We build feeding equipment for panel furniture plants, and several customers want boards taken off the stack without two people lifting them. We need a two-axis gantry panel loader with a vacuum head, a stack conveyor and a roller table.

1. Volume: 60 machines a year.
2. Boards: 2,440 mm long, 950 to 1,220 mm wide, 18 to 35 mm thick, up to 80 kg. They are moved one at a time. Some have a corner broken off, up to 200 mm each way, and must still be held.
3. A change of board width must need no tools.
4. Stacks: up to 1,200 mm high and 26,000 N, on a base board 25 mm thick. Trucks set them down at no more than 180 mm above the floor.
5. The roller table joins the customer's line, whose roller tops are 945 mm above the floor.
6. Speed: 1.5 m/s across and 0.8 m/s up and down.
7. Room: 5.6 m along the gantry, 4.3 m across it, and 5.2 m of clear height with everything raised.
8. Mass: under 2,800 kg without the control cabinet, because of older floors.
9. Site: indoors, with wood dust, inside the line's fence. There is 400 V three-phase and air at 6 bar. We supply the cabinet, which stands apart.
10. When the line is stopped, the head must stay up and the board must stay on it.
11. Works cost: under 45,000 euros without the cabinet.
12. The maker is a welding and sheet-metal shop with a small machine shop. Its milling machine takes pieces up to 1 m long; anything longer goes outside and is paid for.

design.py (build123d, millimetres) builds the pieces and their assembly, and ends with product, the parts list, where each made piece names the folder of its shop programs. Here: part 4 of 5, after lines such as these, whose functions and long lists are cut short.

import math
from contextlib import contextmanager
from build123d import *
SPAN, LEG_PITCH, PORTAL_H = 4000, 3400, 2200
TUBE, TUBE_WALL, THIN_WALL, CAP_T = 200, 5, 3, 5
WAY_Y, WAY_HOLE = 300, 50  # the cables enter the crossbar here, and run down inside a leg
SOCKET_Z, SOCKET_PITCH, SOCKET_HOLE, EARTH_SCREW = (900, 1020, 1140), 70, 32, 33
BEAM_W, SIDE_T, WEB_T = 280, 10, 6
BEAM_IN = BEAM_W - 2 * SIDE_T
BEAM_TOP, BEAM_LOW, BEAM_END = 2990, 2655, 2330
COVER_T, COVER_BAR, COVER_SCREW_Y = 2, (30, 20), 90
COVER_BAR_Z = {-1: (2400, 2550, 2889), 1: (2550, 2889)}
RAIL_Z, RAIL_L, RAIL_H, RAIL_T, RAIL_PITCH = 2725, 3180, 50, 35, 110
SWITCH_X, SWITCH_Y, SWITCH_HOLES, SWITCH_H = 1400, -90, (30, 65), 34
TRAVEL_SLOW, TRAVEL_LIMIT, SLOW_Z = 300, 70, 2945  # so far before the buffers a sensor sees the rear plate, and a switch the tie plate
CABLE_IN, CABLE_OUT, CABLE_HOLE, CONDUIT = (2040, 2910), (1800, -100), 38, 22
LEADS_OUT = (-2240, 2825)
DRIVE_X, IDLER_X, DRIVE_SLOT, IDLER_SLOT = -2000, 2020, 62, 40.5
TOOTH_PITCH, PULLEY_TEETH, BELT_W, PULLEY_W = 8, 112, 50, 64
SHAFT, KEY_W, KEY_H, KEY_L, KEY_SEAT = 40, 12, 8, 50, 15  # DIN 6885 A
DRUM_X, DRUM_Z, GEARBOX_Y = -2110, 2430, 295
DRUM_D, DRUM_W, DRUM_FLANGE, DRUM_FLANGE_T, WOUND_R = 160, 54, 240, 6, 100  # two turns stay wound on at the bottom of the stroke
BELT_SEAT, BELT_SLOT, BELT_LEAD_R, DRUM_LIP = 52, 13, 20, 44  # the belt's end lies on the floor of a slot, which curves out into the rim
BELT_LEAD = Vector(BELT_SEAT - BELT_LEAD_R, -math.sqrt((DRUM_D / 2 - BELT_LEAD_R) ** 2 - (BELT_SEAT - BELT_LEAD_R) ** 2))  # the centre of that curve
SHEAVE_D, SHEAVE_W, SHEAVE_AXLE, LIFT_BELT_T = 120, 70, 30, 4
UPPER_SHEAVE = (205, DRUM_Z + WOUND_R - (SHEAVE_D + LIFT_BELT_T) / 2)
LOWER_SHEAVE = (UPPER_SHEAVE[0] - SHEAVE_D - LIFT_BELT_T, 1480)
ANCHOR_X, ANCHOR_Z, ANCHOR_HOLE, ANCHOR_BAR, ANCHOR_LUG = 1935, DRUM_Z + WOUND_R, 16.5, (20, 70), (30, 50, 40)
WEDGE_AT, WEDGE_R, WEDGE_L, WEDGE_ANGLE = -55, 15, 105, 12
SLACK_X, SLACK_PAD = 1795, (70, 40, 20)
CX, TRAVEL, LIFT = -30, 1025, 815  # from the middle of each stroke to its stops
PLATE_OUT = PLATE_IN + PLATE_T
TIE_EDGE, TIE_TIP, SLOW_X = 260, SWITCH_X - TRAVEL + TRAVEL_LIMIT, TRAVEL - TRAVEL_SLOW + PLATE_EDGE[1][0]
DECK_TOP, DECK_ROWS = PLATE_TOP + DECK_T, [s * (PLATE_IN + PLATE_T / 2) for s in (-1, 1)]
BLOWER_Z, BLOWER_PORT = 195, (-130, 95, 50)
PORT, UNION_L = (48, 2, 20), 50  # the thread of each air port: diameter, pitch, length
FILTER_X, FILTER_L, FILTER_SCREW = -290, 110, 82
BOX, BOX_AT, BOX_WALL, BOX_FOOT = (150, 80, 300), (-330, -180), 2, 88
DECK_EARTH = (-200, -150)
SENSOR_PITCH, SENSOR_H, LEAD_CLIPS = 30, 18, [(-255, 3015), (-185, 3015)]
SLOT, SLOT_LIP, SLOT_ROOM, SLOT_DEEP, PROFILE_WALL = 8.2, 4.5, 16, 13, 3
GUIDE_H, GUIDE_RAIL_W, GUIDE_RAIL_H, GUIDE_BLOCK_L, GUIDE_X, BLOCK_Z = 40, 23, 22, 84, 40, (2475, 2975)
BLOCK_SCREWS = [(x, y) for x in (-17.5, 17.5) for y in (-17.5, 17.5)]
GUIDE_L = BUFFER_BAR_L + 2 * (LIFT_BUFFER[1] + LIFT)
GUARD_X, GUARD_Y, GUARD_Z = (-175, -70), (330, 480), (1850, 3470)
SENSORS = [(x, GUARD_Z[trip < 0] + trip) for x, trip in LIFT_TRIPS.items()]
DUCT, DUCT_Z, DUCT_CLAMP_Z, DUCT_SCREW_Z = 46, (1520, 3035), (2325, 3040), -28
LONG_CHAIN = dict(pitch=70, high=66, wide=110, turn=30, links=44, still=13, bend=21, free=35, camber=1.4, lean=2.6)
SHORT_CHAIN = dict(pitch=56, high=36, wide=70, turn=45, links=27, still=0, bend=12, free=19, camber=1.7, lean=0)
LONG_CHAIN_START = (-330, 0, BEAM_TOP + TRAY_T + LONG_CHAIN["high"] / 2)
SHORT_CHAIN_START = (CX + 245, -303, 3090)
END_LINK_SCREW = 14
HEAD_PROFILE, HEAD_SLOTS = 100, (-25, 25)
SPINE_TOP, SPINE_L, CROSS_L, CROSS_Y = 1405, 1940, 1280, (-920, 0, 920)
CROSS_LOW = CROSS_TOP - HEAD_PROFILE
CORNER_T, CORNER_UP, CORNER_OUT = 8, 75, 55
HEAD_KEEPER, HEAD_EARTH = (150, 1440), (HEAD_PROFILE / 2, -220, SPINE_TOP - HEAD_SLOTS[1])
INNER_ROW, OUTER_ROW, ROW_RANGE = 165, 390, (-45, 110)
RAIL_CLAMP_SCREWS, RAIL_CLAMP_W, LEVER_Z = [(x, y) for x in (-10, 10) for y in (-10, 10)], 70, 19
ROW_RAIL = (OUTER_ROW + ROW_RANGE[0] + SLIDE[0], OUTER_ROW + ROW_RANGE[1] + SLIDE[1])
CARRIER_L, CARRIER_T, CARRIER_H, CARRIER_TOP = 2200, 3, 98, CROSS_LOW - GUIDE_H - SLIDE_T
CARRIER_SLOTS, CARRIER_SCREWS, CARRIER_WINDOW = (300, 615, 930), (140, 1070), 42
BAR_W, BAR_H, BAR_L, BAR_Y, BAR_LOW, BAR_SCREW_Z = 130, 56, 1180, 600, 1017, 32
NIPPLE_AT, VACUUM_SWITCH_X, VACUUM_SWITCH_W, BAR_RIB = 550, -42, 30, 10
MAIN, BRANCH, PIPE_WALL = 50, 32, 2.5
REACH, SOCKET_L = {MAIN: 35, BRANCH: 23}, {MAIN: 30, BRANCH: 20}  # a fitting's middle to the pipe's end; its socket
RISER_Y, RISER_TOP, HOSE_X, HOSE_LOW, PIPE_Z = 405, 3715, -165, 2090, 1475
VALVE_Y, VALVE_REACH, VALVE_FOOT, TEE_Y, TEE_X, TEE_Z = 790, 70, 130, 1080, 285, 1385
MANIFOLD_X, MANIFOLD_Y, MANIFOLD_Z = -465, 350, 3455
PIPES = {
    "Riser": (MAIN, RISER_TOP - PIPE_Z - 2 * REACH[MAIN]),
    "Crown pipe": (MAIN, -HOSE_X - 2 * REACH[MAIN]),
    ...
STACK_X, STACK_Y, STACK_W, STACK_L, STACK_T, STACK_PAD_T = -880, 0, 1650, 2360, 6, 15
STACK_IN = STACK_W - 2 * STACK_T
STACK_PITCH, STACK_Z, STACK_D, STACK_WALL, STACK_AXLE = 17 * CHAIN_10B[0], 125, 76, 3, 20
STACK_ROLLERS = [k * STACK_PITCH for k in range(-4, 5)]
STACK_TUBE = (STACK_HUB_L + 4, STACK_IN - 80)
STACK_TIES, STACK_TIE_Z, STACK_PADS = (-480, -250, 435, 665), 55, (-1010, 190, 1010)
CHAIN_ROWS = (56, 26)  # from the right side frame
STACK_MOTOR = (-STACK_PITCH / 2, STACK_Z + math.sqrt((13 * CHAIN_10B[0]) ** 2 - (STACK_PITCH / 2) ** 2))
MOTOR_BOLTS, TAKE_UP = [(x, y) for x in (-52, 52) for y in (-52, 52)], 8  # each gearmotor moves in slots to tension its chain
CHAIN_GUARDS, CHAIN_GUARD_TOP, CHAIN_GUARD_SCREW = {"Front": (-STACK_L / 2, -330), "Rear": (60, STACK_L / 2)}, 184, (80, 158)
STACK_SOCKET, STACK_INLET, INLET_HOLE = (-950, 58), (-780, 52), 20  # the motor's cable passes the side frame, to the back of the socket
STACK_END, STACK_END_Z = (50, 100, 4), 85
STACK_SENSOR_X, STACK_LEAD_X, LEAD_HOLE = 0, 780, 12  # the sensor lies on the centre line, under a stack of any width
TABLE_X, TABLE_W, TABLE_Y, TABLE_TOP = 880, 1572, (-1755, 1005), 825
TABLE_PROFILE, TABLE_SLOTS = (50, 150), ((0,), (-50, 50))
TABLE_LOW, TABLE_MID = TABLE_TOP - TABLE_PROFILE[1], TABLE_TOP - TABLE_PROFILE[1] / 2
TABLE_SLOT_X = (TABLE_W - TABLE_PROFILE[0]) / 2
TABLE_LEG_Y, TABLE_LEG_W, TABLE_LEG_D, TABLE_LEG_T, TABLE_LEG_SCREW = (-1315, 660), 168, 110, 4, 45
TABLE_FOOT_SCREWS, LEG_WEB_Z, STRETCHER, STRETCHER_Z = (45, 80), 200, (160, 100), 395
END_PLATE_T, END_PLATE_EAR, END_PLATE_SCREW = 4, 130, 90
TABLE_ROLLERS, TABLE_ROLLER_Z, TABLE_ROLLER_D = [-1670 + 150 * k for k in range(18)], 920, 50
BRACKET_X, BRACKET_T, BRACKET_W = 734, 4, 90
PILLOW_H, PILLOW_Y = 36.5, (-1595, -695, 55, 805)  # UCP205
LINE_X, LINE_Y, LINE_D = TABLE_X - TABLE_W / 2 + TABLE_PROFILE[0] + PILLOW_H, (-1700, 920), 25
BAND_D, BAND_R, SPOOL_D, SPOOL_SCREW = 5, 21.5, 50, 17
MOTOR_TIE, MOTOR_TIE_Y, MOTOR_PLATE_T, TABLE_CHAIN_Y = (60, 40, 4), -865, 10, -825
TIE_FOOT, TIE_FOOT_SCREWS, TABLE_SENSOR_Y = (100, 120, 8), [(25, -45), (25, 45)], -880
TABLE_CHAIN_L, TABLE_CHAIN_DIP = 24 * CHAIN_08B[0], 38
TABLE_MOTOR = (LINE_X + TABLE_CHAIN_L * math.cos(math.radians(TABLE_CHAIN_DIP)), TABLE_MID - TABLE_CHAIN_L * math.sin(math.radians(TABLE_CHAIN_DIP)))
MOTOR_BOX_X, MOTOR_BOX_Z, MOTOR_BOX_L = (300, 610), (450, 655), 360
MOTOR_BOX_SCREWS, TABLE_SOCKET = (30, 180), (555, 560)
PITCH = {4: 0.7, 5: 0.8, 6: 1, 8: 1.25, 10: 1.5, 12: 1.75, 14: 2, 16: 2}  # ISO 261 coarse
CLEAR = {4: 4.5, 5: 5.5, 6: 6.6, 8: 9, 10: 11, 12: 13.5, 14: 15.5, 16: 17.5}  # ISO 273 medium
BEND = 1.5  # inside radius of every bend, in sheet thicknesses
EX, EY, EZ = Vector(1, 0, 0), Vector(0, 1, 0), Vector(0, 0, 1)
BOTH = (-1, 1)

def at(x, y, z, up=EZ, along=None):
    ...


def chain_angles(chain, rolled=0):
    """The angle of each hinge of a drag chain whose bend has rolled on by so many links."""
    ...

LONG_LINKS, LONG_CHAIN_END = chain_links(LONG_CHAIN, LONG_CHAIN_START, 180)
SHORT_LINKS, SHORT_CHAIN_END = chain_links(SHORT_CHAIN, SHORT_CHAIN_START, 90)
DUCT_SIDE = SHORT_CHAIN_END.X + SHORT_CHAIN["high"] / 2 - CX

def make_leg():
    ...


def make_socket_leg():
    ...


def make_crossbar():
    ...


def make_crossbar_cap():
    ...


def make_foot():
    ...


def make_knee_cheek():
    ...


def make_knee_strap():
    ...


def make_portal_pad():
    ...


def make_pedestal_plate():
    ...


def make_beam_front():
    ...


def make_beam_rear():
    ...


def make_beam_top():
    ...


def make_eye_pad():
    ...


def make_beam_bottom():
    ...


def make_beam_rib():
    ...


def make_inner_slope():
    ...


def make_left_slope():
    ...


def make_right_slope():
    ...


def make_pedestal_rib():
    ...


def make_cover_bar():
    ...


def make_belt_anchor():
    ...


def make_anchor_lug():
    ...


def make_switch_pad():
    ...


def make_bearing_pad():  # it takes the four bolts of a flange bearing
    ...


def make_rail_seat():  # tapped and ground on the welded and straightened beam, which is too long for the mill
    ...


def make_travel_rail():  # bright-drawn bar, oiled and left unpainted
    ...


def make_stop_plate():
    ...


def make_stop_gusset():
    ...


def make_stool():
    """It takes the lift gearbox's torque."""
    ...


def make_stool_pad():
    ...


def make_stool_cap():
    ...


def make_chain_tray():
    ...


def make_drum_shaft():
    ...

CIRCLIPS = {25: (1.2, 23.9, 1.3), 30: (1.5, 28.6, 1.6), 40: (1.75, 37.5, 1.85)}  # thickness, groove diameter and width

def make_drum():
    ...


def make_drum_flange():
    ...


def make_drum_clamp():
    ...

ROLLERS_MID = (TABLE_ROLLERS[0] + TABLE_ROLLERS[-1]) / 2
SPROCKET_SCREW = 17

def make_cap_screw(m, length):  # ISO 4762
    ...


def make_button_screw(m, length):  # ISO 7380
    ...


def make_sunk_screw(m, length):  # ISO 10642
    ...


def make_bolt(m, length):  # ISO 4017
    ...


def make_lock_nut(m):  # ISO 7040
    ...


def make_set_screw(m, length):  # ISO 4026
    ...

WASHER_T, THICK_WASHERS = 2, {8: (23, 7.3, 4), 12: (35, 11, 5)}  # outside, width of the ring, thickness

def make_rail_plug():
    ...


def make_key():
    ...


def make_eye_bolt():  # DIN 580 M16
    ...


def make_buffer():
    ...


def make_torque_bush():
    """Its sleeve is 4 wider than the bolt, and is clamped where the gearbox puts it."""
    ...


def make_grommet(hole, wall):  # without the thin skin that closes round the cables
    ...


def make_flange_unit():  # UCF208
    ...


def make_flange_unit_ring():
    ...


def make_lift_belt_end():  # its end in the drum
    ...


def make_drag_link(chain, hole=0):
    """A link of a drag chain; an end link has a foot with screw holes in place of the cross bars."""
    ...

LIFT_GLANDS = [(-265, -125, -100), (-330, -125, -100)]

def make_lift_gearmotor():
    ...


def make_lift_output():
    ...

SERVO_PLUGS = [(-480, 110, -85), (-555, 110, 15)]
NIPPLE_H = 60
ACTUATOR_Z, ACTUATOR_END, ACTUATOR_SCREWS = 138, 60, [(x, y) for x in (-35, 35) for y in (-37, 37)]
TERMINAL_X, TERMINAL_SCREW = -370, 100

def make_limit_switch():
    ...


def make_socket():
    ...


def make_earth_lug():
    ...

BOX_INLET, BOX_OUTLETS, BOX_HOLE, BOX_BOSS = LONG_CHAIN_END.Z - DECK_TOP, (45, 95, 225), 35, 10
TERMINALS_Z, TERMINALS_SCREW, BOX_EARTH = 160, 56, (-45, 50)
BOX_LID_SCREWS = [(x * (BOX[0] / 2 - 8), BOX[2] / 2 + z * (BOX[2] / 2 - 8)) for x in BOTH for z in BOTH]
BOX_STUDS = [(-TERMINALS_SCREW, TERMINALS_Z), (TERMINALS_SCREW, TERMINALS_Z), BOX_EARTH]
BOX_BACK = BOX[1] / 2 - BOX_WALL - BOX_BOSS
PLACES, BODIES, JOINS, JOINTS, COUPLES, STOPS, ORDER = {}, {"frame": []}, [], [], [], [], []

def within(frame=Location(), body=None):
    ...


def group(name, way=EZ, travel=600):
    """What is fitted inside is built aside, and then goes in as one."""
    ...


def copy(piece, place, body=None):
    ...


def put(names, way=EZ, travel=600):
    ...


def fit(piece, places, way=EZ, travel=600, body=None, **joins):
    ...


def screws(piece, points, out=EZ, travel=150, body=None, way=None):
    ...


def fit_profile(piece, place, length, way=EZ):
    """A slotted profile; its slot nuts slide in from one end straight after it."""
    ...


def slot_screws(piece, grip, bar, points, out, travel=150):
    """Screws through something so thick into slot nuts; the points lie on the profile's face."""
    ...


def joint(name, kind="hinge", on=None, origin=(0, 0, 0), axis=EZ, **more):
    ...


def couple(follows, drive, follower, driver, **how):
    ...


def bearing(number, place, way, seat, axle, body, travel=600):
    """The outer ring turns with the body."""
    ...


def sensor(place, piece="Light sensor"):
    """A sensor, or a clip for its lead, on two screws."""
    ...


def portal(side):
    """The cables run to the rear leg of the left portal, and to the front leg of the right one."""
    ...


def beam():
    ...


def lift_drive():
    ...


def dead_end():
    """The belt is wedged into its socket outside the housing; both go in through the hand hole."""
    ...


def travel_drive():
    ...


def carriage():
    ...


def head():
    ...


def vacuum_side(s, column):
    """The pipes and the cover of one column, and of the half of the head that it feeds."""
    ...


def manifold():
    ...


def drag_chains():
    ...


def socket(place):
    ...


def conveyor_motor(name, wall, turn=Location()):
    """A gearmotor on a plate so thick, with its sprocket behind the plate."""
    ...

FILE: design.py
def stack_conveyor():
    half, inner, rear, top = STACK_W / 2, STACK_IN / 2, (STACK_L - STACK_END[0]) / 2, STACK_END_Z + STACK_END[1] / 2
    left = fit("Stack left side", Pos(-half, 0, 0))
    ends = fit("Stack end", [at(0, s * rear, STACK_END_Z, EX, EY * s) for s in BOTH], weld=left)
    right = fit("Stack right side", Pos(half, 0, 0), EX, weld=ends)
    for s, side in zip(BOTH, (left, right)):
        fit("Stack pad", [at(s * (half - 40), y, 0, EZ, EX * -s) for y in STACK_PADS], -EZ, weld=side)
        fit("Stack shoe", [at(s * (half - 25), y, 0, EZ, EX * -s) for y in STACK_TIES], -EZ, weld=side)
    fit("Stack motor plate", at(half, *STACK_MOTOR, EX), EX, weld=right)
    fit("Grommet 12x4", at(STACK_LEAD_X, rear, top - STACK_END[1] + STACK_END[2], -EZ), [EZ * -9, EX * -100, EZ * -100], snap=ends[1:])
    sensor(Pos(STACK_SENSOR_X, rear, top))  # it sees the stack's edge and starts a stopping ramp of 65, which centres a stack 2440 long under the head
    fit("Stack tie", [at(-inner, y, STACK_TIE_Z, EX) for y in STACK_TIES])
    rollers, heads = [], []
    for k, y in enumerate(STACK_ROLLERS, 1):
        with within(at(-inner, y, STACK_Z, EX)):
            name = joint("stack conveyor" if y == 0 else f"stack roller {k}")
            with group(name, EY):
                with within(body=name):
                    tube = fit("Stack roller", Pos(0, 0, STACK_TUBE[0]))
                    hub = fit("Stack hub", Pos(0, 0, STACK_TUBE[0]), -EZ, weld=tube)
                    driven = fit("Sprocket head", at(0, 0, STACK_IN, -EZ), weld=tube)
                bearing(6204, Pos(0, 0, 4), -EZ, hub, [], name)
                bearing(6204, at(0, 0, STACK_IN - 4, -EZ), EZ, driven, [], name)
                fit("Stack axle", Location(), EZ, 1800)
                for way, z in ((-EZ, 4), (EZ, STACK_IN - 4)):
                    fit("Stack spacer", at(0, 0, z, way), way)
        rollers.append(name)
        heads += driven
    for s in BOTH:
        screws("Cap screw M10x25", [(s * half, y, STACK_Z) for y in STACK_ROLLERS] + [(s * half, y, STACK_TIE_Z) for y in STACK_TIES], EX * s)
    with within(at(half + 8, *STACK_MOTOR, EX, -EY)):
        motor, sprocket = conveyor_motor("Stack", 8)
    middle = STACK_ROLLERS.index(0)
    for k, y in enumerate(STACK_ROLLERS[:-1]):
        chain = fit("Stack drive chain" if k == middle - 1 else "Stack chain", at(inner - CHAIN_ROWS[k % 2], y, STACK_Z, EX), "threaded")[0]
        far, near = (k, k + 1) if k < middle else (k + 1, k)
        couple(rollers[far], rollers[near], heads[far], heads[near], belt=chain)
    couple(motor, rollers[middle], sprocket, heads[middle], belt="Stack drive chain-1")
    inset, z = CHAIN_GUARD_SCREW
    for name, (a, b) in CHAIN_GUARDS.items():
        fit(f"{name} chain guard", Pos(half, a, CHAIN_GUARD_TOP))
        screws("Button screw M6x10", [(half + COVER_T, y, z) for y in (a + inset, b - inset)], EX)
    fit("Grommet 20x6", at(inner, *STACK_INLET, EX), EX, snap=right)
    socket(at(half, *STACK_SOCKET, EX))


def table_drive(sides, slant):
    wide, high, _ = MOTOR_TIE
    feet = {s: at(TABLE_X + s * TABLE_W / 2, MOTOR_TIE_Y - wide / 2, TABLE_LOW, -EZ, EX * -s) for s in BOTH}
    corner = at(MOTOR_BOX_X[0], MOTOR_TIE_Y, MOTOR_BOX_Z[0], -EY)
    with group("table drive", -EZ, 300):
        tie = fit("Motor tie", at(TABLE_X, MOTOR_TIE_Y - wide / 2, TABLE_LOW + high / 2, EX))
        fit("Motor tie foot", list(feet.values()), -EZ, weld=tie)
        fit("Table motor plate", corner, EY, weld=tie)
        with within(at(TABLE_MOTOR[0], MOTOR_TIE_Y, TABLE_MOTOR[1], -EY)):
            drive = conveyor_motor("Table", MOTOR_PLATE_T, slant)
        socket(at(TABLE_SOCKET[0], MOTOR_TIE_Y + MOTOR_PLATE_T, TABLE_SOCKET[1], EY, EZ))
        sensor(Pos(TABLE_X, TABLE_SENSOR_Y, TABLE_LOW + high))
        with within(corner):
            with group("motor box"):
                fit("Motor box front", Pos(0, 0, MOTOR_BOX_L), weld=fit("Motor box", Location()))
            for s, x in zip(BOTH, MOTOR_BOX_X):
                screws("Cap screw M5x12", [(x - MOTOR_BOX_X[0], z, -MOTOR_PLATE_T / 2) for z in MOTOR_BOX_SCREWS], EX * s)
    for s, foot in feet.items():
        with within(foot):
            slot_screws("Cap screw M8x20", TIE_FOOT[2], sides[s], TIE_FOOT_SCREWS, EZ)
    return drive


def roller_table():
    half = TABLE_W / 2
    sides = {s: fit_profile("Table side", at(TABLE_X + s * TABLE_SLOT_X, sum(TABLE_Y) / 2, TABLE_MID, -EY), TABLE_Y[1] - TABLE_Y[0]) for s in BOTH}
    fit("Table slot bar", [at(TABLE_X + s * TABLE_SLOT_X, ROLLERS_MID, TABLE_TOP - SLOT_LIP, EZ, EY) for s in BOTH], -EY, 3000)
    for y, name in zip(TABLE_LEG_Y, ("front trestle", "rear trestle")):
        with within(Pos(TABLE_X, y, 0)):
            with group(name, -EZ):
                stretcher = fit("Stretcher", at(0, 0, STRETCHER_Z, EX))
                for s in BOTH:
                    leg = fit("Table leg", at(s * (half + TABLE_LEG_T), 0, 0, EZ, EX * -s), EX * s, weld=stretcher)
                    fit("Leg web", at(s * half, 0, LEG_WEB_Z, EZ, EX * -s), -EZ, weld=leg)
                for s in BOTH:
                    fit("Table foot", at(s * half, 0, 0, EZ, EX * -s), -EZ)
                    screws("Cap screw M8x12", [(s * (half + TABLE_LEG_T), k * TABLE_LEG_SCREW, z) for k in BOTH for z in TABLE_FOOT_SCREWS], EX * s)
            for s in BOTH:
                slot_screws("Button screw M8x16", TABLE_LEG_T, sides[s], [(s * half, k * TABLE_LEG_SCREW, TABLE_MID + z) for k in BOTH for z in TABLE_SLOTS[1]], EX * s)
    for k, y in zip(BOTH, TABLE_Y):
        outer = y + k * (BEND + 1) * END_PLATE_T
        fit("Table end", at(TABLE_X, outer, TABLE_MID, EZ, EX * -k), EY * k)
        for s in BOTH:
            slot_screws("Button screw M8x16", END_PLATE_T, sides[s], [(TABLE_X + s * half, outer - k * END_PLATE_SCREW, TABLE_MID + z) for z in TABLE_SLOTS[1]], EX * s)
    slant = Rot(0, 0, -TABLE_CHAIN_DIP)
    with within(at(LINE_X, 0, TABLE_MID, EY)), group("line shaft", [EX * 20, EY * -400]):
        line = joint("roller table")
        fit("Line shaft", Pos(0, 0, LINE_Y[0]) * slant.inverse(), body=line)
        wheel_place = at(0, 0, TABLE_CHAIN_Y, -EZ) * slant
        spools = [copy("Spool", Pos(0, 0, y), line) for y in TABLE_ROLLERS]
        units = [copy(piece, Pos(0, 0, y), body) for y in PILLOW_Y for piece, body in (("Pillow block", None), ("Pillow block ring", line))]
        put([*spools, *units, copy("Line sprocket", wheel_place, line)], EZ, 3000)
        screws("Set screw M6x12", [(LINE_D / 2 + 12, 0, y + SPOOL_SCREW) for y in TABLE_ROLLERS], EX, body=line)
        screws("Set screw M6x5", [(LINE_D / 2 + 5, 0, y + SPOOL_SCREW) for y in PILLOW_Y], EX, body=line)
        with within(wheel_place, line):
            fit("Spring pin", at(-20, 0, SPROCKET_SCREW, EX), EX, press=["Line shaft-1", "Line sprocket-1"])
    feet = [Vector(LINE_X - PILLOW_H, y, TABLE_MID + z) for y in PILLOW_Y for z in TABLE_SLOTS[1]]
    screws("Thick washer M8", [p + EX * 15 for p in feet], EX)
    slot_screws("Cap screw M8x30", 15 + THICK_WASHERS[8][2], sides[-1], feet, EX)
    motor, sprocket = table_drive(sides, slant)
    chain = fit("Table chain", at(LINE_X, TABLE_CHAIN_Y, TABLE_MID, -EY) * slant, "threaded")
    couple(motor, line, sprocket, "Line sprocket-1", belt=chain[0])
    for s in BOTH:
        fit("Roller bracket", [at(TABLE_X + s * BRACKET_X, y, TABLE_TOP, EZ, EX * s) for y in TABLE_ROLLERS], EX * s)
        screws("Button screw M8x16", [(TABLE_X + s * TABLE_SLOT_X, y, TABLE_TOP + BRACKET_T) for y in TABLE_ROLLERS])
        for k, y in enumerate(TABLE_ROLLERS if s < 0 else [], 1):
            with within(at(TABLE_X, y, TABLE_ROLLER_Z, EX)):
                put([copy("Table roller axle", Location()), copy("Table roller", Location(), joint(f"table roller {k}"))])
    # Each round belt drives its roller by friction, with a quarter turn
    COUPLES.extend({"follows": f"table roller {k + 1}", "drive": line, "ratio": -1, "cable": True} for k in range(len(TABLE_ROLLERS)))


def lay_out():
    for side in BOTH:
        portal(side)
    beam()
    lift_drive()
    travel_drive()
    with within(body="travel"):
        carriage()
    for s, piece in zip(BOTH, ("Left cover", "Right cover")):
        fit(piece, at(s * BEAM_END, 0, RAIL_Z, EY * -s, EX * s), EX * s)
        screws("Button screw M6x16", [(s * (BEAM_END + COVER_T), k * COVER_SCREW_Y, z) for k in BOTH for z in COVER_BAR_Z[s]], EX * s)
    with within(Pos(CX, 0, 0), "lift"):
        head()
        vacuum_side(-1, "Column-1")
        vacuum_side(1, "Column-2")
    dead_end()
    drag_chains()
    with within(Pos(CX, 0, 0), "travel"):
        manifold()
    with group("roller table", -EY, 4000):
        roller_table()
    with within(Pos(STACK_X, STACK_Y, 0)), group("stack conveyor", [EZ * 25, EX * -3000]):
        stack_conveyor()


# Belts, hoses and cables

WHITE_HOSE, GREY_CABLE, BLACK_CABLE, AIR_TUBE, EARTH_WIRE = "#ececea plastic", "#c4c4c0 plastic", "black rubber", "#2a78c8 plastic", "#7fb82e plastic"
BLOWER_CABLE, HEAD_CABLE, AIR_LINE = 8.5, 6.5, 6  # together they pass the conduit's bore of 17


def on(body, *points):
    return [(body, Vector(p)) for p in points]


def route(d, corners):
    """Straight runs from corner to corner, joined by bends of four diameters' radius."""
    runs = [b - a for (_, a), (_, b) in zip(corners, corners[1:])]
    room = [run.length * (0.95 if k in (0, len(runs) - 1) else 0.48) for k, run in enumerate(runs)]
    through = [[*corners[0], runs[0].normalized()]]
    for k, (body, corner) in enumerate(corners[1:-1]):
        a, b = runs[k].normalized(), runs[k + 1].normalized()
        back = min(4 * d * math.tan(math.radians(a.get_angle(b)) / 2), room[k], room[k + 1])
        through += [[body, corner - a * back, a], [body, corner + b * back, b]]
    return through + [[*corners[-1], runs[-1].normalized()]]


def hanging(start, corners, end):
    """A free curve through the points, which leaves and arrives along the two directions."""
    slopes = [(b - a).normalized() + (c - b).normalized() for (_, a), (_, b), (_, c) in zip(corners, corners[1:], corners[2:])]
    return [[body, p, slope.normalized()] for (body, p), slope in zip(corners, [start, *slopes, end])]


def in_chain(name, chain, places, base, y):
    return [[f"{name} link {k}" if k > chain["still"] else base, (place * Pos(chain["pitch"] / 2, y, 0)).position, Plane(place).x_dir] for k, place in enumerate(places, 1)]


def cable(d, through, finish=BLACK_CABLE):
    return {"d": d, "finish": finish, "through": through}


def laid(d, corners, finish=BLACK_CABLE):
    return cable(d, route(d, corners), finish)


def lift_belt(y):  # one of the cords that lie side by side in the flat belt
    r, top = (SHEAVE_D + LIFT_BELT_T) / 2, DRUM_Z + WOUND_R
    (upper, high), (lower, low) = UPPER_SHEAVE, LOWER_SHEAVE
    fall = [("travel", upper, top, EX), ("travel", upper - r, high, EZ), ("lift", upper - r, low, EZ), ("lift", lower, low - r, EX)]
    drum, quarters = Vector(DRUM_X, y, DRUM_Z), int(4 * (WOUND_R - DRUM_D / 2) / LIFT_BELT_T) - 2
    spokes = [(EZ.rotate(Axis.Y, -90 * k), WOUND_R - k * LIFT_BELT_T / 4) for k in range(quarters, 0, -1)]
    lead = Vector(BELT_LEAD.X, 0, BELT_LEAD.Y)
    return cable(LIFT_BELT_T, [
        *[["drum", drum + lead + spoke * (BELT_LEAD_R + LIFT_BELT_T / 2), EY.cross(spoke)] for spoke in (EX, lead.normalized())],
        *[["drum", drum + spoke * wound, EY.cross(spoke)] for spoke, wound in spokes], ["frame", Vector(DRUM_X, y, top), EX],
        *[[body, Vector(CX + s * x, y, z), Vector(run.X, 0, s * run.Z)] for s in BOTH for body, x, z, run in fall[::-s]],
        ["wedge socket", Vector(ANCHOR_X + WEDGE_AT - WEDGE_L, y, top), EX]], GREY_CABLE)


def belt_tail(y):  # a cord of the belt's free end, which leaves the wedge and is tied under the loaded run
    slope, nose = math.radians(WEDGE_ANGLE), ANCHOR_X + WEDGE_AT - WEDGE_L
    drop = (WEDGE_R + LIFT_BELT_T / 2) * (1 + 1 / math.cos(slope)) - WEDGE_L * math.tan(slope)
    run = [(nose - x, y, ANCHOR_Z - LIFT_BELT_T) for x in ((drop - LIFT_BELT_T) / math.tan(slope), 120)]
    return laid(LIFT_BELT_T, on("wedge socket", (nose, y, ANCHOR_Z - drop), *run), GREY_CABLE)


def round_belt(k, y):
    """A polyurethane cord, welded endless, that takes a quarter turn from its spool to its roller."""
    spool, roller = Vector(LINE_X, y, TABLE_MID), Vector(LINE_X, y, TABLE_ROLLER_Z)
    loop = [["roller table", spool - EZ * BAND_R, -EX], ["frame", spool - EX * BAND_R, EZ], ["frame", roller - EY * BAND_R, EZ],
            [f"table roller {k}", roller + EZ * BAND_R, EY], ["frame", roller + EY * BAND_R, -EZ], ["frame", spool + EX * BAND_R, -EZ]]
    return cable(BAND_D, loop + loop[:1], "#1d8a62 plastic")


def vacuum_hoses(s):
    tail, y, r = REACH[MAIN] + 2 * MAIN, s * RISER_Y, 255 + 30 * s
    bight = Vector(CX + GUARD_X[1] - MAIN / 2 - 7 - r, y, HOSE_LOW + r)
    loop = [["travel", bight + (-r, 0, 110), -EZ], ["travel", bight - EZ * r, EX], ["travel", bight + (r, 0, 60), EZ]]
    hoses = [cable(MAIN, [["travel", Vector(CX + MANIFOLD_X, s * MANIFOLD_Y, MANIFOLD_Z - tail), -EZ], *loop, ["lift", Vector(CX + HOSE_X, y, RISER_TOP - tail), EZ]], WHITE_HOSE)]
    for k, side in zip(BOTH, ("left", "right")):
        for out, row, body in ((-k, INNER_ROW, "lift"), (k, OUTER_ROW, f"{side} row")):
            start = Vector(CX + k * TEE_X + out * (REACH[BRANCH] + 2 * BRANCH), s * TEE_Y, TEE_Z)
            nipple = (CX + k * row, s * (BAR_Y + NIPPLE_AT), BAR_LOW + BAR_H + NIPPLE_H)
            hoses.append(cable(28, hanging(EX * out, on("lift", start, start + (95 * out, 25 * s, -90)) + on(body, nipple), -EZ), WHITE_HOSE))
    return hoses


def to_socket(side, k, lane, pin=(0, 0)):
    """Down through a crossbar's grommet, and inside the portal to the back of one of its sockets. Each cable keeps its lane in the bundle."""
    (u, v), leg = lane, -side * LEG_PITCH / 2
    x, level, z = side * SPAN / 2 + u, PORTAL_H - TUBE / 2 + v, SOCKET_Z[k] + pin[1]
    corners = [(x, v - side * WAY_Y, PORTAL_H + 10), (x, v - side * WAY_Y, level), (x, leg + v, level), (x, leg + v, PORTAL_H - 2 * TUBE), (x - u + pin[0], leg + v - 20, z), (x - u + pin[0], leg + TUBE / 2, z)]
    return [Vector(p) for p in corners]


def motor_cables():
    """Both axis motors and the five switches and sensors on the beam, to the sockets of the left portal."""
    power, encoder = (Vector(DRIVE_X, BEAM_W / 2, RAIL_Z) + plug for plug in SERVO_PLUGS)
    leads = []
    for plug, d, rise, way in zip(LIFT_GLANDS, (14, 8), (70, 90), (to_socket(-1, 0, (-11, -8)), to_socket(-1, 2, (-9, 6), (-9, -1)))):
        gland = Vector(DRUM_X, -GEARBOX_Y, DRUM_Z) + plug
        under = [gland - EZ * 55, (gland.X + 90, -200, gland.Z - 55), (gland.X + 90, way[0].Y, way[0].Z + rise)]
        leads.append(laid(d, on("frame", gland, *under, way[0] + EZ * rise, *way[1:]), GREY_CABLE))
    for d, plug, out, bight, way, finish in ((12, power, -EZ, [(-2420, 250, 2590), (-2250, 260, 2580)], to_socket(-1, 1, (11, -9)), BLACK_CABLE),
                                             (8, encoder, -EX, [(-2595, 250, 2680), (-2535, 250, 2605), (-2320, 280, 2555)], to_socket(-1, 2, (9, 6), (9, -1)), WHITE_HOSE)):
        leads.append(cable(d, hanging(out, on("frame", plug, *bight, way[0] + (-30, 0, 200), way[0]), -EZ)[:-1] + route(d, on("frame", *way)), finish))
    y, slack = -78, Vector(SLACK_X + 75, SLACK_PAD[2] + SWITCH_H / 2 - BEAM_IN / 2, ANCHOR_Z)  # the leads are tied to the edges of the ribs' windows
    starts = [[slack, slack + EX * 30], *[[(s * SWITCH_X, SWITCH_Y, BEAM_LOW), (s * SWITCH_X, SWITCH_Y, RAIL_Z)] for s in BOTH], *[[(s * SLOW_X, BEAM_W / 2, SLOW_Z), (s * SLOW_X, y, SLOW_Z)] for s in BOTH]]
    for k, (start, (u, v)) in enumerate(zip(starts, ((0, 1), (0, 7), (0, 13), (-5, 14), (5, 14))), -2):
        x, z, out, way = LEADS_OUT[0], LEADS_OUT[1] + 5.5 * k, 175, to_socket(-1, 2, (u, v), (u, v - 7))
        leads.append(laid(5, on("frame", *start, (Vector(start[-1]).X, y, z), (x, y, z), (x, out, z), (x + 6 * k, out, 2560), way[0] + EZ * 130, *way[1:])))
    return leads


def carriage_cables():
    """A conduit from the right crossbar to the long chain; in the chains, the blower's cable, the head's cable and the air line, which passes the junction box by."""
    x, _, z = LONG_CHAIN_START
    mouth, slot_y, lying = Vector(x + 140, 0, z), CABLE_OUT[1], BEAM_TOP + CONDUIT / 2
    entry = (CABLE_IN[0], -BEAM_W / 2 - 5, CABLE_IN[1])
    bight = on("frame", (SPAN / 2, -WAY_Y, PORTAL_H + 10), (1900, -280, 2360), (1825, -250, 2570), (1900, -245, 2780), (2010, -215, 2895), entry)
    inside = on("frame", entry, (CABLE_IN[0], -60, CABLE_IN[1]), (1880, slot_y, CABLE_IN[1] + 10), (CABLE_OUT[0] - 25, slot_y, lying + 2), (1500, -120, lying), (200, -120, lying), mouth + EX * 120, mouth)
    leads = [cable(CONDUIT, hanging(EZ, bight, EY)[:-1] + route(CONDUIT, inside))]
    lines = ((BLOWER_CABLE, -14, BLACK_CABLE), (HEAD_CABLE, 0, BLACK_CABLE), (AIR_LINE, 12, AIR_TUBE))
    leads += [laid(d, on("frame", *to_socket(1, k, lane)), finish) for k, ((d, _, finish), lane) in enumerate(zip(lines, ((0, -4), (-3.5, 3.5), (3.5, 3.5))))]
    deck = Vector(CX, 0, DECK_TOP)
    box, (low, middle, high) = deck + BOX_AT, BOX_OUTLETS

    def terminal(k, s):
        """The upper or the lower wire entry of a block."""
        return box + (6 * k, BOX_BACK - 25, TERMINALS_Z + 22 * s)

    def from_box(k, z, shift=0):
        start = terminal(k, math.copysign(1, z - TERMINALS_Z))
        return [start, (start.X, box.Y + shift, box.Z + z), box + (BOX[0] / 2 + 45, shift, z)]

    def long_chain(d, y, *corners):
        return [["frame", mouth + EY * (y / 3), -EX], *in_chain("long", LONG_CHAIN, LONG_LINKS, "frame", y), *route(d, on("travel", LONG_CHAIN_END + (LONG_CHAIN["pitch"] / 2, y, 0), *corners))]

    x, y, z = SHORT_CHAIN_START
    duct, valves = CX + DUCT_SIDE - DUCT / 2, Vector(CX + TERMINAL_X, -HEAD_PROFILE / 2 - 75, CROSS_LOW + CORNER_UP)

    def over_deck(shift):
        lane, edge, drop = y + shift, 1.2 * shift - 192, x - 70 + shift
        return [(CX, edge, DECK_TOP + 25), (drop, edge, DECK_TOP + 25), (drop, lane, DECK_TOP + 25), (drop, lane, z - 110), (x, lane, z - 110), (x, lane, z - 28)]

    def short_chain(d, shift, *corners):
        corners = corners or [(duct, y + shift, valves.Z), (valves.X + shift, y + shift, valves.Z), valves + EX * shift]
        return in_chain("short", SHORT_CHAIN, SHORT_LINKS, "travel", shift) + route(d, on("lift", SHORT_CHAIN_END + (0, shift, -28), (duct, y + shift, DUCT_Z[1] - 60), *corners))

    for k, (d, lane, _) in zip(BOTH, lines):
        end = terminal(k, 1)
        leads.append(cable(d, long_chain(d, lane, (end.X, lane, LONG_CHAIN_END.Z), (end.X, end.Y, LONG_CHAIN_END.Z), end)))
    plug, (_, lane, _) = deck + (40, -55, BLOWER_Z + 115), lines[-1]
    past = [deck + p for p in ((-230, lane, BOX_INLET), (-230, -135, 160), (-150, -205, 110))]
    lug = Vector(HEAD_EARTH) + (CX + 3.4, -22, 0)
    leads += [laid(BLOWER_CABLE, on("travel", *from_box(4, high), plug + (-100, -80, 0), plug - EY * 80, plug)),
              cable(HEAD_CABLE, route(HEAD_CABLE, on("travel", *from_box(0, low, 8), *over_deck(8))) + short_chain(HEAD_CABLE, 8)),
              cable(AIR_LINE, long_chain(AIR_LINE, lane, *past, *over_deck(-8)) + short_chain(AIR_LINE, -8), AIR_TUBE),
              cable(4, route(4, on("travel", *from_box(-4, low), *over_deck(0))) + short_chain(4, 0, (duct, y, lug.Z), lug - EY * 25, lug), EARTH_WIRE)]
    lug = deck + DECK_EARTH + (0, -22, 3.4)
    leads.append(laid(4, on("travel", *from_box(-5, low - 6, -7), lug + (0, -40, 30), lug - EY * 40, lug), EARTH_WIRE))
    for k, wall in ((-6, BOX_BACK - 3.4), (-7, BOX_BOSS + 3.4 - BOX[1] / 2)):
        lug = box + (BOX_EARTH[0], wall, BOX_EARTH[1] + 22)
        leads.append(cable(4, hanging(-EZ, on("travel", terminal(k, -1), lug), -EZ), EARTH_WIRE))
    for k, (x, z) in enumerate(SENSORS):
        start, (clip, level), s = Vector(CX + x, -PLATE_OUT - SENSOR_H / 2, z + 21), LEAD_CLIPS[k // 2], BOTH[k % 2]
        up = [(start.X, start.Y, level - 70 + 5 * k), *[(CX + clip + 2.5 * s, start.Y, level + v) for v in (5 * k - 65, 50)], (box.X + BOX[0] / 2 + 45, start.Y, box.Z + middle + 5 * k - 7.5)]
        leads.append(laid(4, on("travel", start, *up, *from_box(3 + k, middle + 5 * k - 7.5)[::-1])))
    return leads


def head_cables():
    """From the valve terminal: twin air tubes to each actuator, and a lead to the light sensor and to each vacuum switch."""
    x, y, z = CX + TERMINAL_X, -HEAD_PROFILE / 2, CROSS_LOW + CORNER_UP
    flank, level, window = CX - HEAD_PROFILE / 2 - 8, CARRIER_TOP - CARRIER_WINDOW, -CARRIER_SCREWS[0]
    eye = Vector(CX - 21, HEAD_SLOTS[1], CROSS_LOW - SENSOR_H / 2)
    leads = [laid(4, on("lift", eye, eye - EX * 60, (eye.X - 60, y - 25, eye.Z), (x + 80, y - 25, eye.Z), (x + 80, y - 25, z - 50)))]
    for s in BOTH:
        for k in BOTH:
            port, high = x - 34 * s + 8 * k, SPINE_TOP + 30 + 5 * k
            across = [(port, y - 55, z + 70), (port, y - 55, high), (port, s * 180, high), (flank, s * 220, high - 60), (flank, s * 640, high - 60)]
            rise = [(CX - 110, s * VALVE_Y + 8 * k, high), (CX - 110, s * VALVE_Y + 8 * k, PIPE_Z + ACTUATOR_Z), (CX - 62, s * VALVE_Y + 8 * k, PIPE_Z + ACTUATOR_Z)]
            leads.append(laid(8, on("lift", *across, *rise)))
        for n, (row, body) in enumerate(((-OUTER_ROW, "left row"), (-INNER_ROW, "lift"), (INNER_ROW, "lift"), (OUTER_ROW, "right row"))):
            lane, out, gap, port = CX + row - s * VACUUM_SWITCH_X, CX + row - BAR_W / 2 - 22, window + 4 * s, x - 60 + 40 * n + 8 * s
            inside = on(body, (lane, s * (BAR_Y + NIPPLE_AT - VACUUM_SWITCH_W / 2), level), (lane, gap, level), (out, gap, level), (out, gap, CARRIER_TOP + 10))
            leads.append(laid(4, inside + on("lift", (out - 30, gap - 90, CARRIER_TOP + 40 + 5 * n), (port, gap, CARRIER_TOP + 45 + 5 * n), (port, y - 25, CARRIER_TOP + 45 + 5 * n), (port, y - 25, z - 50))))
    return leads


def conveyor_cables():
    frame = Vector(STACK_X + STACK_W / 2, STACK_Y, 0)
    motor, socket, inlet = frame + (298, STACK_MOTOR[0] - 123, STACK_MOTOR[1]), frame + (0, *STACK_SOCKET), frame + (5, *STACK_INLET)
    (x, z), y = TABLE_SOCKET, MOTOR_TIE_Y
    board, ahead = Vector(TABLE_X - 21, TABLE_SENSOR_Y, TABLE_LOW + MOTOR_TIE[1] + SENSOR_H / 2), y - MOTOR_TIE[0] - 20
    eye, lane, flange = Vector(STACK_X + STACK_SENSOR_X, STACK_Y + (STACK_L - STACK_END[0]) / 2, STACK_END_Z), STACK_X + STACK_LEAD_X, STACK_PAD_T + STACK_T + 2
    return [laid(4, on("frame", eye + EZ * (STACK_END[1] / 2), eye, (lane, eye.Y, eye.Z), (lane, eye.Y, flange + 6), (lane, eye.Y - 8, flange), (lane, socket.Y - 10, flange), (lane, socket.Y - 10, socket.Z + 4), socket + (0, -10, 4))),
            cable(11, hanging(-EY, on("frame", motor, motor + (-50, -150, -50), motor + (-80, -340, -190), inlet + (90, 15, 0), inlet), -EX)[:-1]
                  + route(11, on("frame", inlet, inlet - EX * 90, socket + (-90, 0, -6), socket - EZ * 6))),
            cable(11, hanging(EY, on("frame", (TABLE_MOTOR[0] + 90, y - 115, TABLE_MOTOR[1]), (x, y + MOTOR_PLATE_T, z)), EY)),
            laid(4, on("frame", board, (x, board.Y, board.Z), (x, ahead, board.Z), (x, ahead, z + 10), (x, y + MOTOR_PLATE_T, z + 10)))]


def earth_lead(socket):
    """From a socket's earth contact to the frame's own screw."""
    frame = Plane(socket)
    corners = [frame.from_local_coords(p) for p in ((15, 21, 26), (15, 50, 26), (55, 50, 26), (55, EARTH_SCREW, 3.4), (22, EARTH_SCREW, 3.4))]
    return laid(4, on("frame", *corners), EARTH_WIRE)


def cables():
    belts = [cord((k - 2.5) * BELT_W / 6) for cord in (lift_belt, belt_tail) for k in range(6)] + [round_belt(k, y) for k, y in enumerate(TABLE_ROLLERS, 1)]
    return motor_cables() + conveyor_cables() + carriage_cables() + head_cables() + vacuum_hoses(-1) + vacuum_hoses(1) + [earth_lead(p) for p in PLACES["Socket"]] + belts


def show():
    def run(axis, name, chain, sign, speed, stations):
        for links in stations:
            turns = zip(chain_angles(chain)[:chain["free"]], chain_angles(chain, sign * links))
            move = {axis: 2 * chain["pitch"] * links, **{f"{name} link {n}": b - a for n, (a, b) in enumerate(turns, 1) if n > chain["still"]}}
            yield {"move": move, "seconds": round(2 * chain["pitch"] / speed, 3), "steady": True}

    def valves(angle):
        return {"move": {"front valve": angle, "rear valve": angle}, "seconds": 0.3}

    travel, lift = ("travel", "long", LONG_CHAIN, -1), ("lift", "short", SHORT_CHAIN, 1)
    stack, table = ((x - CX) / (2 * LONG_CHAIN["pitch"]) for x in (STACK_X, TABLE_X))
    return [{"move": {"stack conveyor": 200, **valves(90)["move"]}, "seconds": 0.8},
            *run(*travel, 1500, range(-1, -6, -1)), *run(*travel, 900, [-6, stack]), *run(*lift, 800, range(-1, -7, -1)), *run(*lift, 400, [-7]), valves(0),
            *run(*lift, 800, range(-6, 1)), *run(*travel, 1500, range(-6, 6)), *run(*travel, 900, [6, table]), *run(*lift, 800, [-0.24]), valves(90),
            {"move": {"roller table": 720}, "seconds": 1}]


# The pieces

WHITE, CREAM, BLUE, SLATE, BLACK = "#e8e8ec paint", "#eeede4 paint", "#0a8fc0 paint", "#3c5666 paint", "#1b1c1f paint"
STEEL, SHEET, C45, BAR_ALLOY, PROFILE_ALLOY, SHEET_ALLOY = "mild steel S235", "steel DC01", "steel C45", "aluminium 6061-T6", "aluminium 6063-T6", "aluminium 5052-H32"
BRIGHT, ZINC, DARK, ANODISED, GREY_PVC = "bright steel", "zinc steel", "blackened steel", "aluminium", "#62666b plastic"

MADE = [
    (STEEL, WHITE, "Leg, Crossbar, Crossbar cap, Foot, Knee cheek, Knee strap, Portal pad, Pedestal plate, Beam front, Beam rear, Beam top, Eye pad, Beam bottom, Beam rib, Inner slope, "
                   "Left slope, Right slope, Pedestal rib, Cover bar, Belt anchor, Rail seat, Stop plate, Stop gusset, Tow arm, Sheave cheek, Table leg, Leg web, Table foot, Stretcher, Table end, Motor tie, "
                   "Socket leg, Anchor lug, Switch pad, Bearing pad, Motor tie foot, Table motor plate"),
    (SHEET, WHITE, "Left cover, Right cover, Motor box, Motor box front, Hand cover"),
    (STEEL, CREAM, "Stack left side, Stack right side, Stack end, Stack pad, Stack shoe, Stack motor plate"),
    (SHEET, CREAM, "Front chain guard, Rear chain guard"),
    (STEEL, SLATE, "Stool, Stool pad, Stool cap"),
    (STEEL, BLUE, "Chain bracket, Cover strap, Duct clamp"),
    (SHEET, BLUE, "Hose cover"),
    (STEEL, BLACK, "Roller bracket"),
    (STEEL, ZINC, "Drum flange, Row slot bar, Row stop, Stack tie, Stack roller, Stack hub, Stack spacer, Spine strap, Spacer tube"),
    (STEEL, BRIGHT, "Column slot bar, Table slot bar"),
    (C45, BRIGHT, "Stack axle, Line shaft, Travel rail"),
    (STEEL, DARK, "Tension block"),
    (C45, DARK, "Drum, Drive shaft, Drum shaft, Idler axle, Carriage axle, Head axle, Wheel pin, Side axle"),
    (BAR_ALLOY, BLUE, "Front plate, Rear plate, Striker, Tie plate"),
    (BAR_ALLOY, ANODISED, "Sheave, Belt clamp, Column stop, Chain tray, Buffer bar, Belt keeper"),
    (BAR_ALLOY, BLACK, "Deck, Row slide"),
    (BAR_ALLOY, "#1487c4 paint", "Bar cover"),
    (PROFILE_ALLOY, ANODISED, "Column, Spine, Cross beam, Suction bar, Table side"),
    (SHEET_ALLOY, ANODISED, "Row hanger, Inner carrier, Outer carrier"),
    (PROFILE_ALLOY, BLACK, "Cable duct"),
    ("acetal (POM)", "black plastic", "Spool"),
    ("foam", "black rubber", "Foam pad"),
    ("PVC", GREY_PVC, ", ".join(name for name in PIPES if "manifold" not in name)),
    ("PVC", WHITE_HOSE, "Front manifold, Rear manifold"),
    (STEEL, ZINC, "Drum clamp"),
]
SCREWS = {"Cap screw": ("ISO4762", DARK), "Button screw": ("ISO7380", ZINC), "Sunk screw": ("ISO10642", ZINC), "Set screw": ("ISO4026", DARK), "Bolt": ("ISO4017", ZINC),
          "Nut": ("ISO4032", ZINC), "Lock nut": ("ISO7040", ZINC), "Washer": ("ISO7089", ZINC)}


def thread(m, start, end, male=False, pitch=None):
    return {"male": male, "d": m, "pitch": pitch or PITCH[m], "from": list(start), "to": list(end)}


def unit(name, material, finish, grams, **more):
    return {"bought": name, "material": material, "finish": finish, "grams": grams, **more}

def bought():
    lift = "geared brake motor 4 kW 400 V 1440 rpm with thermal protector, helical-bevel gearbox 9.4:1, brake 40 N m, flywheel fan 0.025 kg m2, multi-turn encoder, hollow shaft 40, torque arm"
    servo = "servo motor 2 kW 400 V 3000 rpm with brake, thermal protector and absolute encoder, right-angle planetary gearbox 25:1, hollow shaft 40"
    stack = "geared brake motor 0.75 kW 400 V 1400 rpm with thermal protector, in-line gearbox 34:1"
    table = "geared motor 0.55 kW 400 V 1400 rpm with thermal protector, in-line gearbox 11:1"
    valve = "PVC three-way union ball valve 50, T bore, with pneumatic quarter-turn actuator, 6 bar"
    clamp = "manual clamp with lever for a size 25 rail, holds 1200 N"
    flange, pillow = "square flange bearing UCF208, bore 40", "pillow block UCP205, shaft 25, 36.5 high"
    track, roller = "heavy-duty track roller 90 x 30, cast polyurethane 92 Shore A on steel, ball bearings, bore 25, 2700 N", "sleeved conveyor roller 50 x 1456 with one groove, bearings and a sprung hexagon axle"
    lift_rail, row_rail = (f"profile rail and carriage 25, standard, {length} long, 26.5 kN" for length in (GUIDE_L - 2, ROW_RAIL[1] - ROW_RAIL[0] - 2))
    long_chain, short_chain, box = "drag chain 66 x 110, pitch 70, radius 135", "drag chain 36 x 70, pitch 56, radius 70", "steel terminal box 150 x 300 x 80 with feet, earth studs and a sealed lid, IP54"
    wedge, (port, fine, deep) = "self-locking wedge socket for a flat lifting belt 50 x 4, with clevis, holds 80 % of the belt's breaking load", PORT
    runner = [thread(6, (x, y, GUIDE_H), (x, y, GUIDE_H - 9)) for x, y in BLOCK_SCREWS]
    motor = [thread(10, (x, y, 0), (x, y, 17)) for x, y in MOTOR_BOLTS]
    actuator = [thread(4, (x, s * ACTUATOR_END, ACTUATOR_Z + z), (x, s * (ACTUATOR_END - 12), ACTUATOR_Z + z)) for x, z in ACTUATOR_SCREWS for s in BOTH]
    hub = [thread(6, (21, 0, SPROCKET_SCREW), (LINE_D / 2, 0, SPROCKET_SCREW))]
    stub = [thread(port, (0, 0, 0), (0, 0, -deep), True, fine)]

    def air_port(mouth, way):
        return thread(port, mouth, Vector(mouth) + way * (deep + 2), pitch=fine)

    return {
        "Lift gearmotor": unit(lift, "cast iron", SLATE, 66000), "Lift output": unit(lift, "steel", DARK, 4000),
        "Travel servo": unit(servo, "aluminium", "#2a3033 paint", 26000), "Travel output": unit(servo, "steel", DARK, 3400),
        "Stack gearmotor": unit(stack, "cast iron", "#2b3036 paint", 27000, threads=motor), "Stack gearmotor shaft": unit(stack, "steel", "steel", 600),
        "Table gearmotor": unit(table, "aluminium", "#2b3036 paint", 12000, threads=motor), "Table gearmotor shaft": unit(table, "steel", "steel", 600),
        "Blower": unit("side-channel blower 3 kW 400 V, 300 m3/h, -260 mbar, with thermal protector and a relief port on the suction side", "aluminium", "#c9cbb4 paint", 34000,
                       threads=[air_port((280, 0, BLOWER_Z), -EX), *[air_port((BLOWER_PORT[0], s * BLOWER_PORT[1], BLOWER_PORT[2]), EX) for s in BOTH]]),
        "Inlet filter": unit("in-line vacuum filter 300 m3/h with a pleated cartridge, ports M48x2", "aluminium", WHITE, 2800, threads=[air_port((s * FILTER_L / 2, 0, 0), EX * -s) for s in BOTH]),
        "Silencer": unit("straight-through exhaust silencer 64 x 300, M48x2", "steel", ZINC, 700, threads=stub),
        "Union": unit("PVC union with O-ring, solvent-weld socket 50 to male M48x2", "PVC", "#34373b plastic", 190, threads=stub),
        "Relief valve": unit("vacuum relief valve M48x2 with silencer, 250 mbar", "aluminium", "#55524a paint", 1500, threads=stub),
        "Wedge socket": unit(wedge, "cast steel", ZINC, 2400), "Belt wedge": unit(wedge, "cast steel", ZINC, 900),
        "Lift belt": unit("flat lifting belt 50 x 4, polyurethane with steel cords, breaking load 50 kN, 9200 long", "TPU", GREY_CABLE, 85),  # the mass of its dead end alone
        "Lift belt end": unit("flat lifting belt 50 x 4, polyurethane with steel cords: the same belt's end in the drum", "TPU", GREY_CABLE, 20),
        "Torque bush": unit("rubber torque-arm bush 40 x 28 with bonded steel sleeves, bore 16, 4 kN", "steel", "black rubber", 120),
        "Ball valve": unit(valve, "PVC", "#7b8086 plastic", 2600, threads=actuator), "Valve ball": unit(valve, "PVC", "black plastic", 200), "Actuator cap": unit(valve, "aluminium", "#ee5020 paint", 250),
        "Flange unit": unit(flange, "cast iron", SLATE, 1620),
        "Flange unit ring": unit(flange, "bearing steel 100Cr6", "steel", 280, threads=[thread(8, (26, 0, 43), (SHAFT / 2, 0, 43))]),
        "Pillow block": unit(pillow, "cast iron", SLATE, 700),
        "Pillow block ring": unit(pillow, "bearing steel 100Cr6", "steel", 100, threads=[thread(6, (17, 0, SPOOL_SCREW), (LINE_D / 2, 0, SPOOL_SCREW))]),
        "Wheel": unit(track, "steel", "#6b4a3c plastic", 700), "Wheel sleeve": unit(track, "steel", "steel", 120),
        "Lift rail": unit(lift_rail, "bearing steel", "ground steel", 7300), "Lift block": unit(lift_rail, "bearing steel", "ground steel", 510, threads=runner),
        "Row rail": unit(row_rail, "bearing steel", DARK, 970), "Row block": unit(row_rail, "bearing steel", DARK, 510, threads=runner),
        **{f"Bearing {number} {ring}": unit(f"sealed ball bearing {number}-2RS C3", "bearing steel 100Cr6", "steel", grams * share)
           for number, grams in ((6204, 106), (6206, 200), (6208, 370)) for ring, share in (("inner", 0.3), ("outer", 0.7))},
        **{f"Circlip {d}": unit(f"shaft circlip DIN 471 {d} x {size[0]}", "spring steel", DARK, d / 8, flexible=True) for d, size in CIRCLIPS.items()},
        "Drive pulley": unit("timing pulley HTD 8M, 112 teeth, 50 mm belt, bore 40, keyway", "cast iron", DARK, 10500, threads=[thread(8, (-36, 0, 43), (-SHAFT / 2, 0, 43))]),
        "Idler pulley": unit("timing idler HTD 8M, 112 teeth, 50 mm belt, bored for two 6208", "cast iron", DARK, 10000),
        "Travel belt": unit("open timing belt HTD 8M, 50 wide, polyurethane with steel cords, 8936 long", "polyurethane", "#c4c4c0 plastic", 3000, flexible=True),
        "Stack sprocket": unit("sprocket 10B-1, 16 teeth, bore 25, keyway 8", C45, DARK, 450, threads=hub),
        "Table sprocket": unit("sprocket 08B-1, 14 teeth, bore 25, keyway 8", C45, DARK, 250, threads=hub),
        "Line sprocket": unit("sprocket 08B-1, 14 teeth, bore 25, cross hole 6", C45, DARK, 250),
        "Sprocket head": unit("weld-in twin sprocket head 10B, 16 teeth, for a 76 roller and a 6204", STEEL, ZINC, 1500),
        "Stack chain": unit("roller chain 10B-1, loop of 50 links", "steel", DARK, 750),
        "Stack drive chain": unit("roller chain 10B-1, simplex, 59 pitches with a cranked link", "steel", DARK, 890),
        "Table chain": unit("roller chain 08B-1, simplex, 62 pitches", "steel", DARK, 550),
        "Table roller": unit(roller, "steel", "#5d6368 plastic", 3600), "Table roller axle": unit(roller, "steel", ZINC, 1250),
        "Long chain link": unit(long_chain, "PA6-GF30", "black plastic", 110), "Long chain end": unit(long_chain, "PA6-GF30", "black plastic", 130),
        "Short chain link": unit(short_chain, "PA6-GF30", "black plastic", 45),
        "Short chain end": unit(short_chain, "steel", DARK, 200, threads=[thread(6, (k * SHORT_CHAIN["pitch"], s * END_LINK_SCREW, -18), (k * SHORT_CHAIN["pitch"], s * END_LINK_SCREW, -13)) for k in (0.25, 0.75) for s in BOTH]),
        "Key": unit("parallel key DIN6885 A 12 x 8 x 50, steel C45", C45, "steel", 36),
        **{f"Thick washer M{m}": unit(f"hardened washer DIN 6340 M{m}, {d} x {thick}", "steel", ZINC, round(d * d * thick / 190)) for m, (d, _, thick) in THICK_WASHERS.items()},
        "Dowel": unit("hardened locating dowel pin 8 x 30, r6 at one end and f7 at the other", "steel", "ground steel", 12),
        "Rail plug": unit("ground steel press-in cap 23 s6 x 3 for a rail's screw hole", "steel", DARK, 10),
        "Shim ring": unit("shim ring DIN 988 8 x 14 x 1.5", "steel", "steel", 1.2),
        "Rivet nut": unit("blind rivet nut M6, flush head, for 3 mm", "steel", ZINC, 3.4, set=True, threads=[thread(6, (0, 0, -4.7), (0, 0, -11.2))]),
        "Spring pin": unit("spring pin ISO 8752 6 x 40", "spring steel", DARK, 6),
        **{f"Slot nut M{m}": unit(f"steel T-slot nut M{m} for slot 8", "steel", ZINC, 12, threads=[thread(m, (0, 0, 1.2), (0, 0, -6))]) for m in (4, 5, 8)},
        "Rail clamp": unit(clamp, "steel", DARK, 390, threads=[thread(8, (0, RAIL_CLAMP_W / 2, LEVER_Z), (0, GUIDE_RAIL_W / 2 + 1, LEVER_Z)),
                                                               *[thread(6, (x, y, GUIDE_H), (x, y, GUIDE_H - 11)) for x, y in RAIL_CLAMP_SCREWS]]),
        "Rail clamp lever": unit(clamp, "steel", DARK, 90, threads=[thread(8, (0, 0, 28), (0, 0, 0), True)]),
        "Eye bolt": unit("eye bolt DIN 580 M16", "steel", ZINC, 280, threads=[thread(16, (0, 0, 0), (0, 0, -27), True)]),
        "Buffer": unit("conical polyurethane buffer 50 x 50, stud M10", "polyurethane", "black rubber", 150, threads=[thread(10, (0, 0, 0), (0, 0, -28), True)]),
        "Lift buffer": unit("cellular polyurethane buffer 32 x 45, stud M8", "polyurethane", "#d8b860 plastic", 45, threads=[thread(8, (0, 0, 0), (0, 0, -20), True)]),
        **{f"Grommet {hole}x{wall}": unit(f"membrane grommet for a hole of {hole} in a wall of {wall}", "rubber", "black rubber", hole / 4) for hole, wall in ((38, 10), (50, 5), (35, 2), (20, 6), (12, 4))},
        "Corner bracket": unit("die-cast corner bracket 90 x 92 x 108, slot 8", "aluminium", ANODISED, 450),
        "Profile cap": unit("end cap for a profile 100 x 100", "PA6", "#2c2d30 plastic", 50),
        **{f"{kind} {d}": unit(f"PVC solvent-weld {kind.lower()} {d}", "PVC", "#d9d9d6 plastic" if kind == "Hose tail" else GREY_PVC, d * d / 20) for kind in ("Elbow", "Tee", "Hose tail") for d in (MAIN, BRANCH)},
        "Reducing tee": unit("PVC solvent-weld reducing tee 32 x 50 x 32", "PVC", GREY_PVC, 220),
        "Pipe clip": unit("pipe clip 50 with foot", "PP", "white plastic", 45),
        "Hose nipple": unit("hose nipple M24x1.5 for 25 mm hose, with clip", "brass", "brass", 220, threads=[thread(24, (0, 0, 0), (0, 0, -BAR_RIB), True, 1.5)]),
        "Vacuum switch": unit("vacuum switch 24 V PNP, 0 to -1 bar, M10", "PA6", "black plastic", 80, threads=[thread(10, (0, 0, 0), (0, 0, -BAR_RIB), True)]),
        "Valve terminal": unit("valve terminal 24 V, five 5/2 solenoid valves, sixteen inputs, field bus", "aluminium", "#dcd2c6 paint", 1600),
        "Limit switch": unit("inductive limit switch 24 V PNP, range 8 on all metals", "PBT-GF30", "black plastic", 200),
        "Light sensor": unit("light sensor 24 V PNP with two switching distances, range 300", "PBT-GF30", "#2c2d30 plastic", 30),
        "Lead clip": unit("saddle clip for two leads of 4", "aluminium", ANODISED, 70),
        "Socket": unit("modular heavy-duty panel socket 400 V 16 A, keyed, wired from behind, with a power, signal or air insert", "aluminium", "#8d9196 paint", 200),
        "Earth lug": unit("insulated ring terminal M5 for 4 mm2", "copper", "#d8c030 plastic", 2),
        "Junction box": unit(box, "steel", WHITE, 1900, threads=[*[thread(4, (x, -BOX[1] / 2, z), (x, 14 - BOX[1] / 2, z)) for x, z in BOX_LID_SCREWS],
                                                                 *[thread(5, (x, BOX_BACK, z), (x, BOX_BACK + BOX_BOSS, z)) for x, z in BOX_STUDS]]),
        "Junction lid": unit(box, "steel", WHITE, 700, threads=[thread(5, (*BOX_EARTH, -BOX_BOSS), (*BOX_EARTH, 0))]),
        "Terminal row": unit("11 terminal blocks 800 V 32 A and 4 protective earth blocks on a TS 35 rail", "PA6", "grey plastic", 200),
    }


def pieces():
    made = {name: {"folder": name.lower().replace(" ", "_"), "material": material, "finish": finish} for material, finish, names in MADE for name in names.split(", ")}
    standard = {name: {"bought": f"{SCREWS[kind][0]} {size}", "finish": SCREWS[kind][1]} for name in PLACES for kind, _, size in [name.rpartition(" ")] if kind in SCREWS}
    return {**made, **standard, **bought()}


if __name__ == "__main__":
    lay_out()

    def copies(name, piece):
        return [place * piece for place in PLACES[name]]

    assembly = Compound(children=[
        *copies("Crossbar", make_crossbar()),  # Crossbar
        *copies("Leg", make_leg()),  # Leg
        *copies("Socket leg", make_socket_leg()),  # Socket leg
        *copies("Foot", make_foot()),  # Foot
        *copies("Crossbar cap", make_crossbar_cap()),  # Crossbar cap
        *copies("Knee cheek", make_knee_cheek()),  # Knee cheek
        *copies("Knee strap", make_knee_strap()),  # Knee strap
        *copies("Portal pad", make_portal_pad()),  # Portal pad
        *copies("Grommet 50x5", make_grommet(WAY_HOLE, TUBE_WALL)),  # Grommet 50x5
        *copies("Beam rear", make_beam_rear()),  # Beam rear
        *copies("Beam rib", make_beam_rib()),  # Beam rib
        *copies("Belt anchor", make_belt_anchor()),  # Belt anchor
        *copies("Anchor lug", make_anchor_lug()),  # Anchor lug
        *copies("Bearing pad", make_bearing_pad()),  # Bearing pad
        *copies("Switch pad", make_switch_pad()),  # Switch pad
        *copies("Beam bottom", make_beam_bottom()),  # Beam bottom
        *copies("Beam top", make_beam_top()),  # Beam top
        *copies("Eye pad", make_eye_pad()),  # Eye pad
        *copies("Inner slope", make_inner_slope()),  # Inner slope
        *copies("Left slope", make_left_slope()),  # Left slope
        *copies("Right slope", make_right_slope()),  # Right slope
        *copies("Cover bar", make_cover_bar()),  # Cover bar
        *copies("Beam front", make_beam_front()),  # Beam front
        *copies("Pedestal plate", make_pedestal_plate()),  # Pedestal plate
        *copies("Rail seat", make_rail_seat()),  # Rail seat
        *copies("Stop plate", make_stop_plate()),  # Stop plate
        *copies("Stop gusset", make_stop_gusset()),  # Stop gusset
        *copies("Pedestal rib", make_pedestal_rib()),  # Pedestal rib
        *copies("Stool", make_stool()),  # Stool
        *copies("Stool pad", make_stool_pad()),  # Stool pad
        *copies("Stool cap", make_stool_cap()),  # Stool cap
        *copies("Cap screw M16x45", make_cap_screw(16, 45)),  # Cap screw M16x45
        *copies("Travel rail", make_travel_rail()),  # Travel rail
        *copies("Sunk screw M10x45", make_sunk_screw(10, 45)),  # Sunk screw M10x45
        *copies("Rail plug", make_rail_plug()),  # Rail plug
        *copies("Buffer", make_buffer()),  # Buffer
        *copies("Lock nut M10", make_lock_nut(10)),  # Lock nut M10
        *copies("Eye bolt", make_eye_bolt()),  # Eye bolt
        *copies("Chain tray", make_chain_tray()),  # Chain tray
        *copies("Sunk screw M5x20", make_sunk_screw(5, 20)),  # Sunk screw M5x20
        *copies("Long chain end", make_drag_link(LONG_CHAIN, CLEAR[6])),  # Long chain end
        *copies("Button screw M6x16", make_button_screw(6, 16)),  # Button screw M6x16
        *copies("Grommet 38x10", make_grommet(38, 10)),  # Grommet 38x10
        *copies("Limit switch", make_limit_switch()),  # Limit switch
        *copies("Cap screw M5x40", make_cap_screw(5, 40)),  # Cap screw M5x40
        *copies("Socket", make_socket()),  # Socket
        *copies("Cap screw M5x12", make_cap_screw(5, 12)),  # Cap screw M5x12
        *copies("Earth lug", make_earth_lug()),  # Earth lug
        *copies("Cap screw M5x8", make_cap_screw(5, 8)),  # Cap screw M5x8
        *copies("Drum", make_drum()),  # Drum
        *copies("Drum flange", make_drum_flange()),  # Drum flange
        *copies("Cap screw M8x20", make_cap_screw(8, 20)),  # Cap screw M8x20
        *copies("Lift belt end", make_lift_belt_end()),  # Lift belt end
        *copies("Drum clamp", make_drum_clamp()),  # Drum clamp
        *copies("Set screw M8x12", make_set_screw(8, 12)),  # Set screw M8x12
        *copies("Set screw M8x16", make_set_screw(8, 16)),  # Set screw M8x16
        *copies("Drum shaft", make_drum_shaft()),  # Drum shaft
        *copies("Key", make_key()),  # Key
        *copies("Flange unit", make_flange_unit()),  # Flange unit
        *copies("Flange unit ring", make_flange_unit_ring()),  # Flange unit ring
        *copies("Set screw M8x8", make_set_screw(8, 8)),  # Set screw M8x8
        *copies("Bolt M14x45", make_bolt(14, 45)),  # Bolt M14x45
        *copies("Lift gearmotor", make_lift_gearmotor()),  # Lift gearmotor
        *copies("Lift output", make_lift_output()),  # Lift output
        *copies("Torque bush", make_torque_bush()),  # Torque bush
        *copies("Bolt M12x50", make_bolt(12, 50)),  # Bolt M12x50
        *copies("Bolt M12x30", make_bolt(12, 30)),  # Bolt M12x30
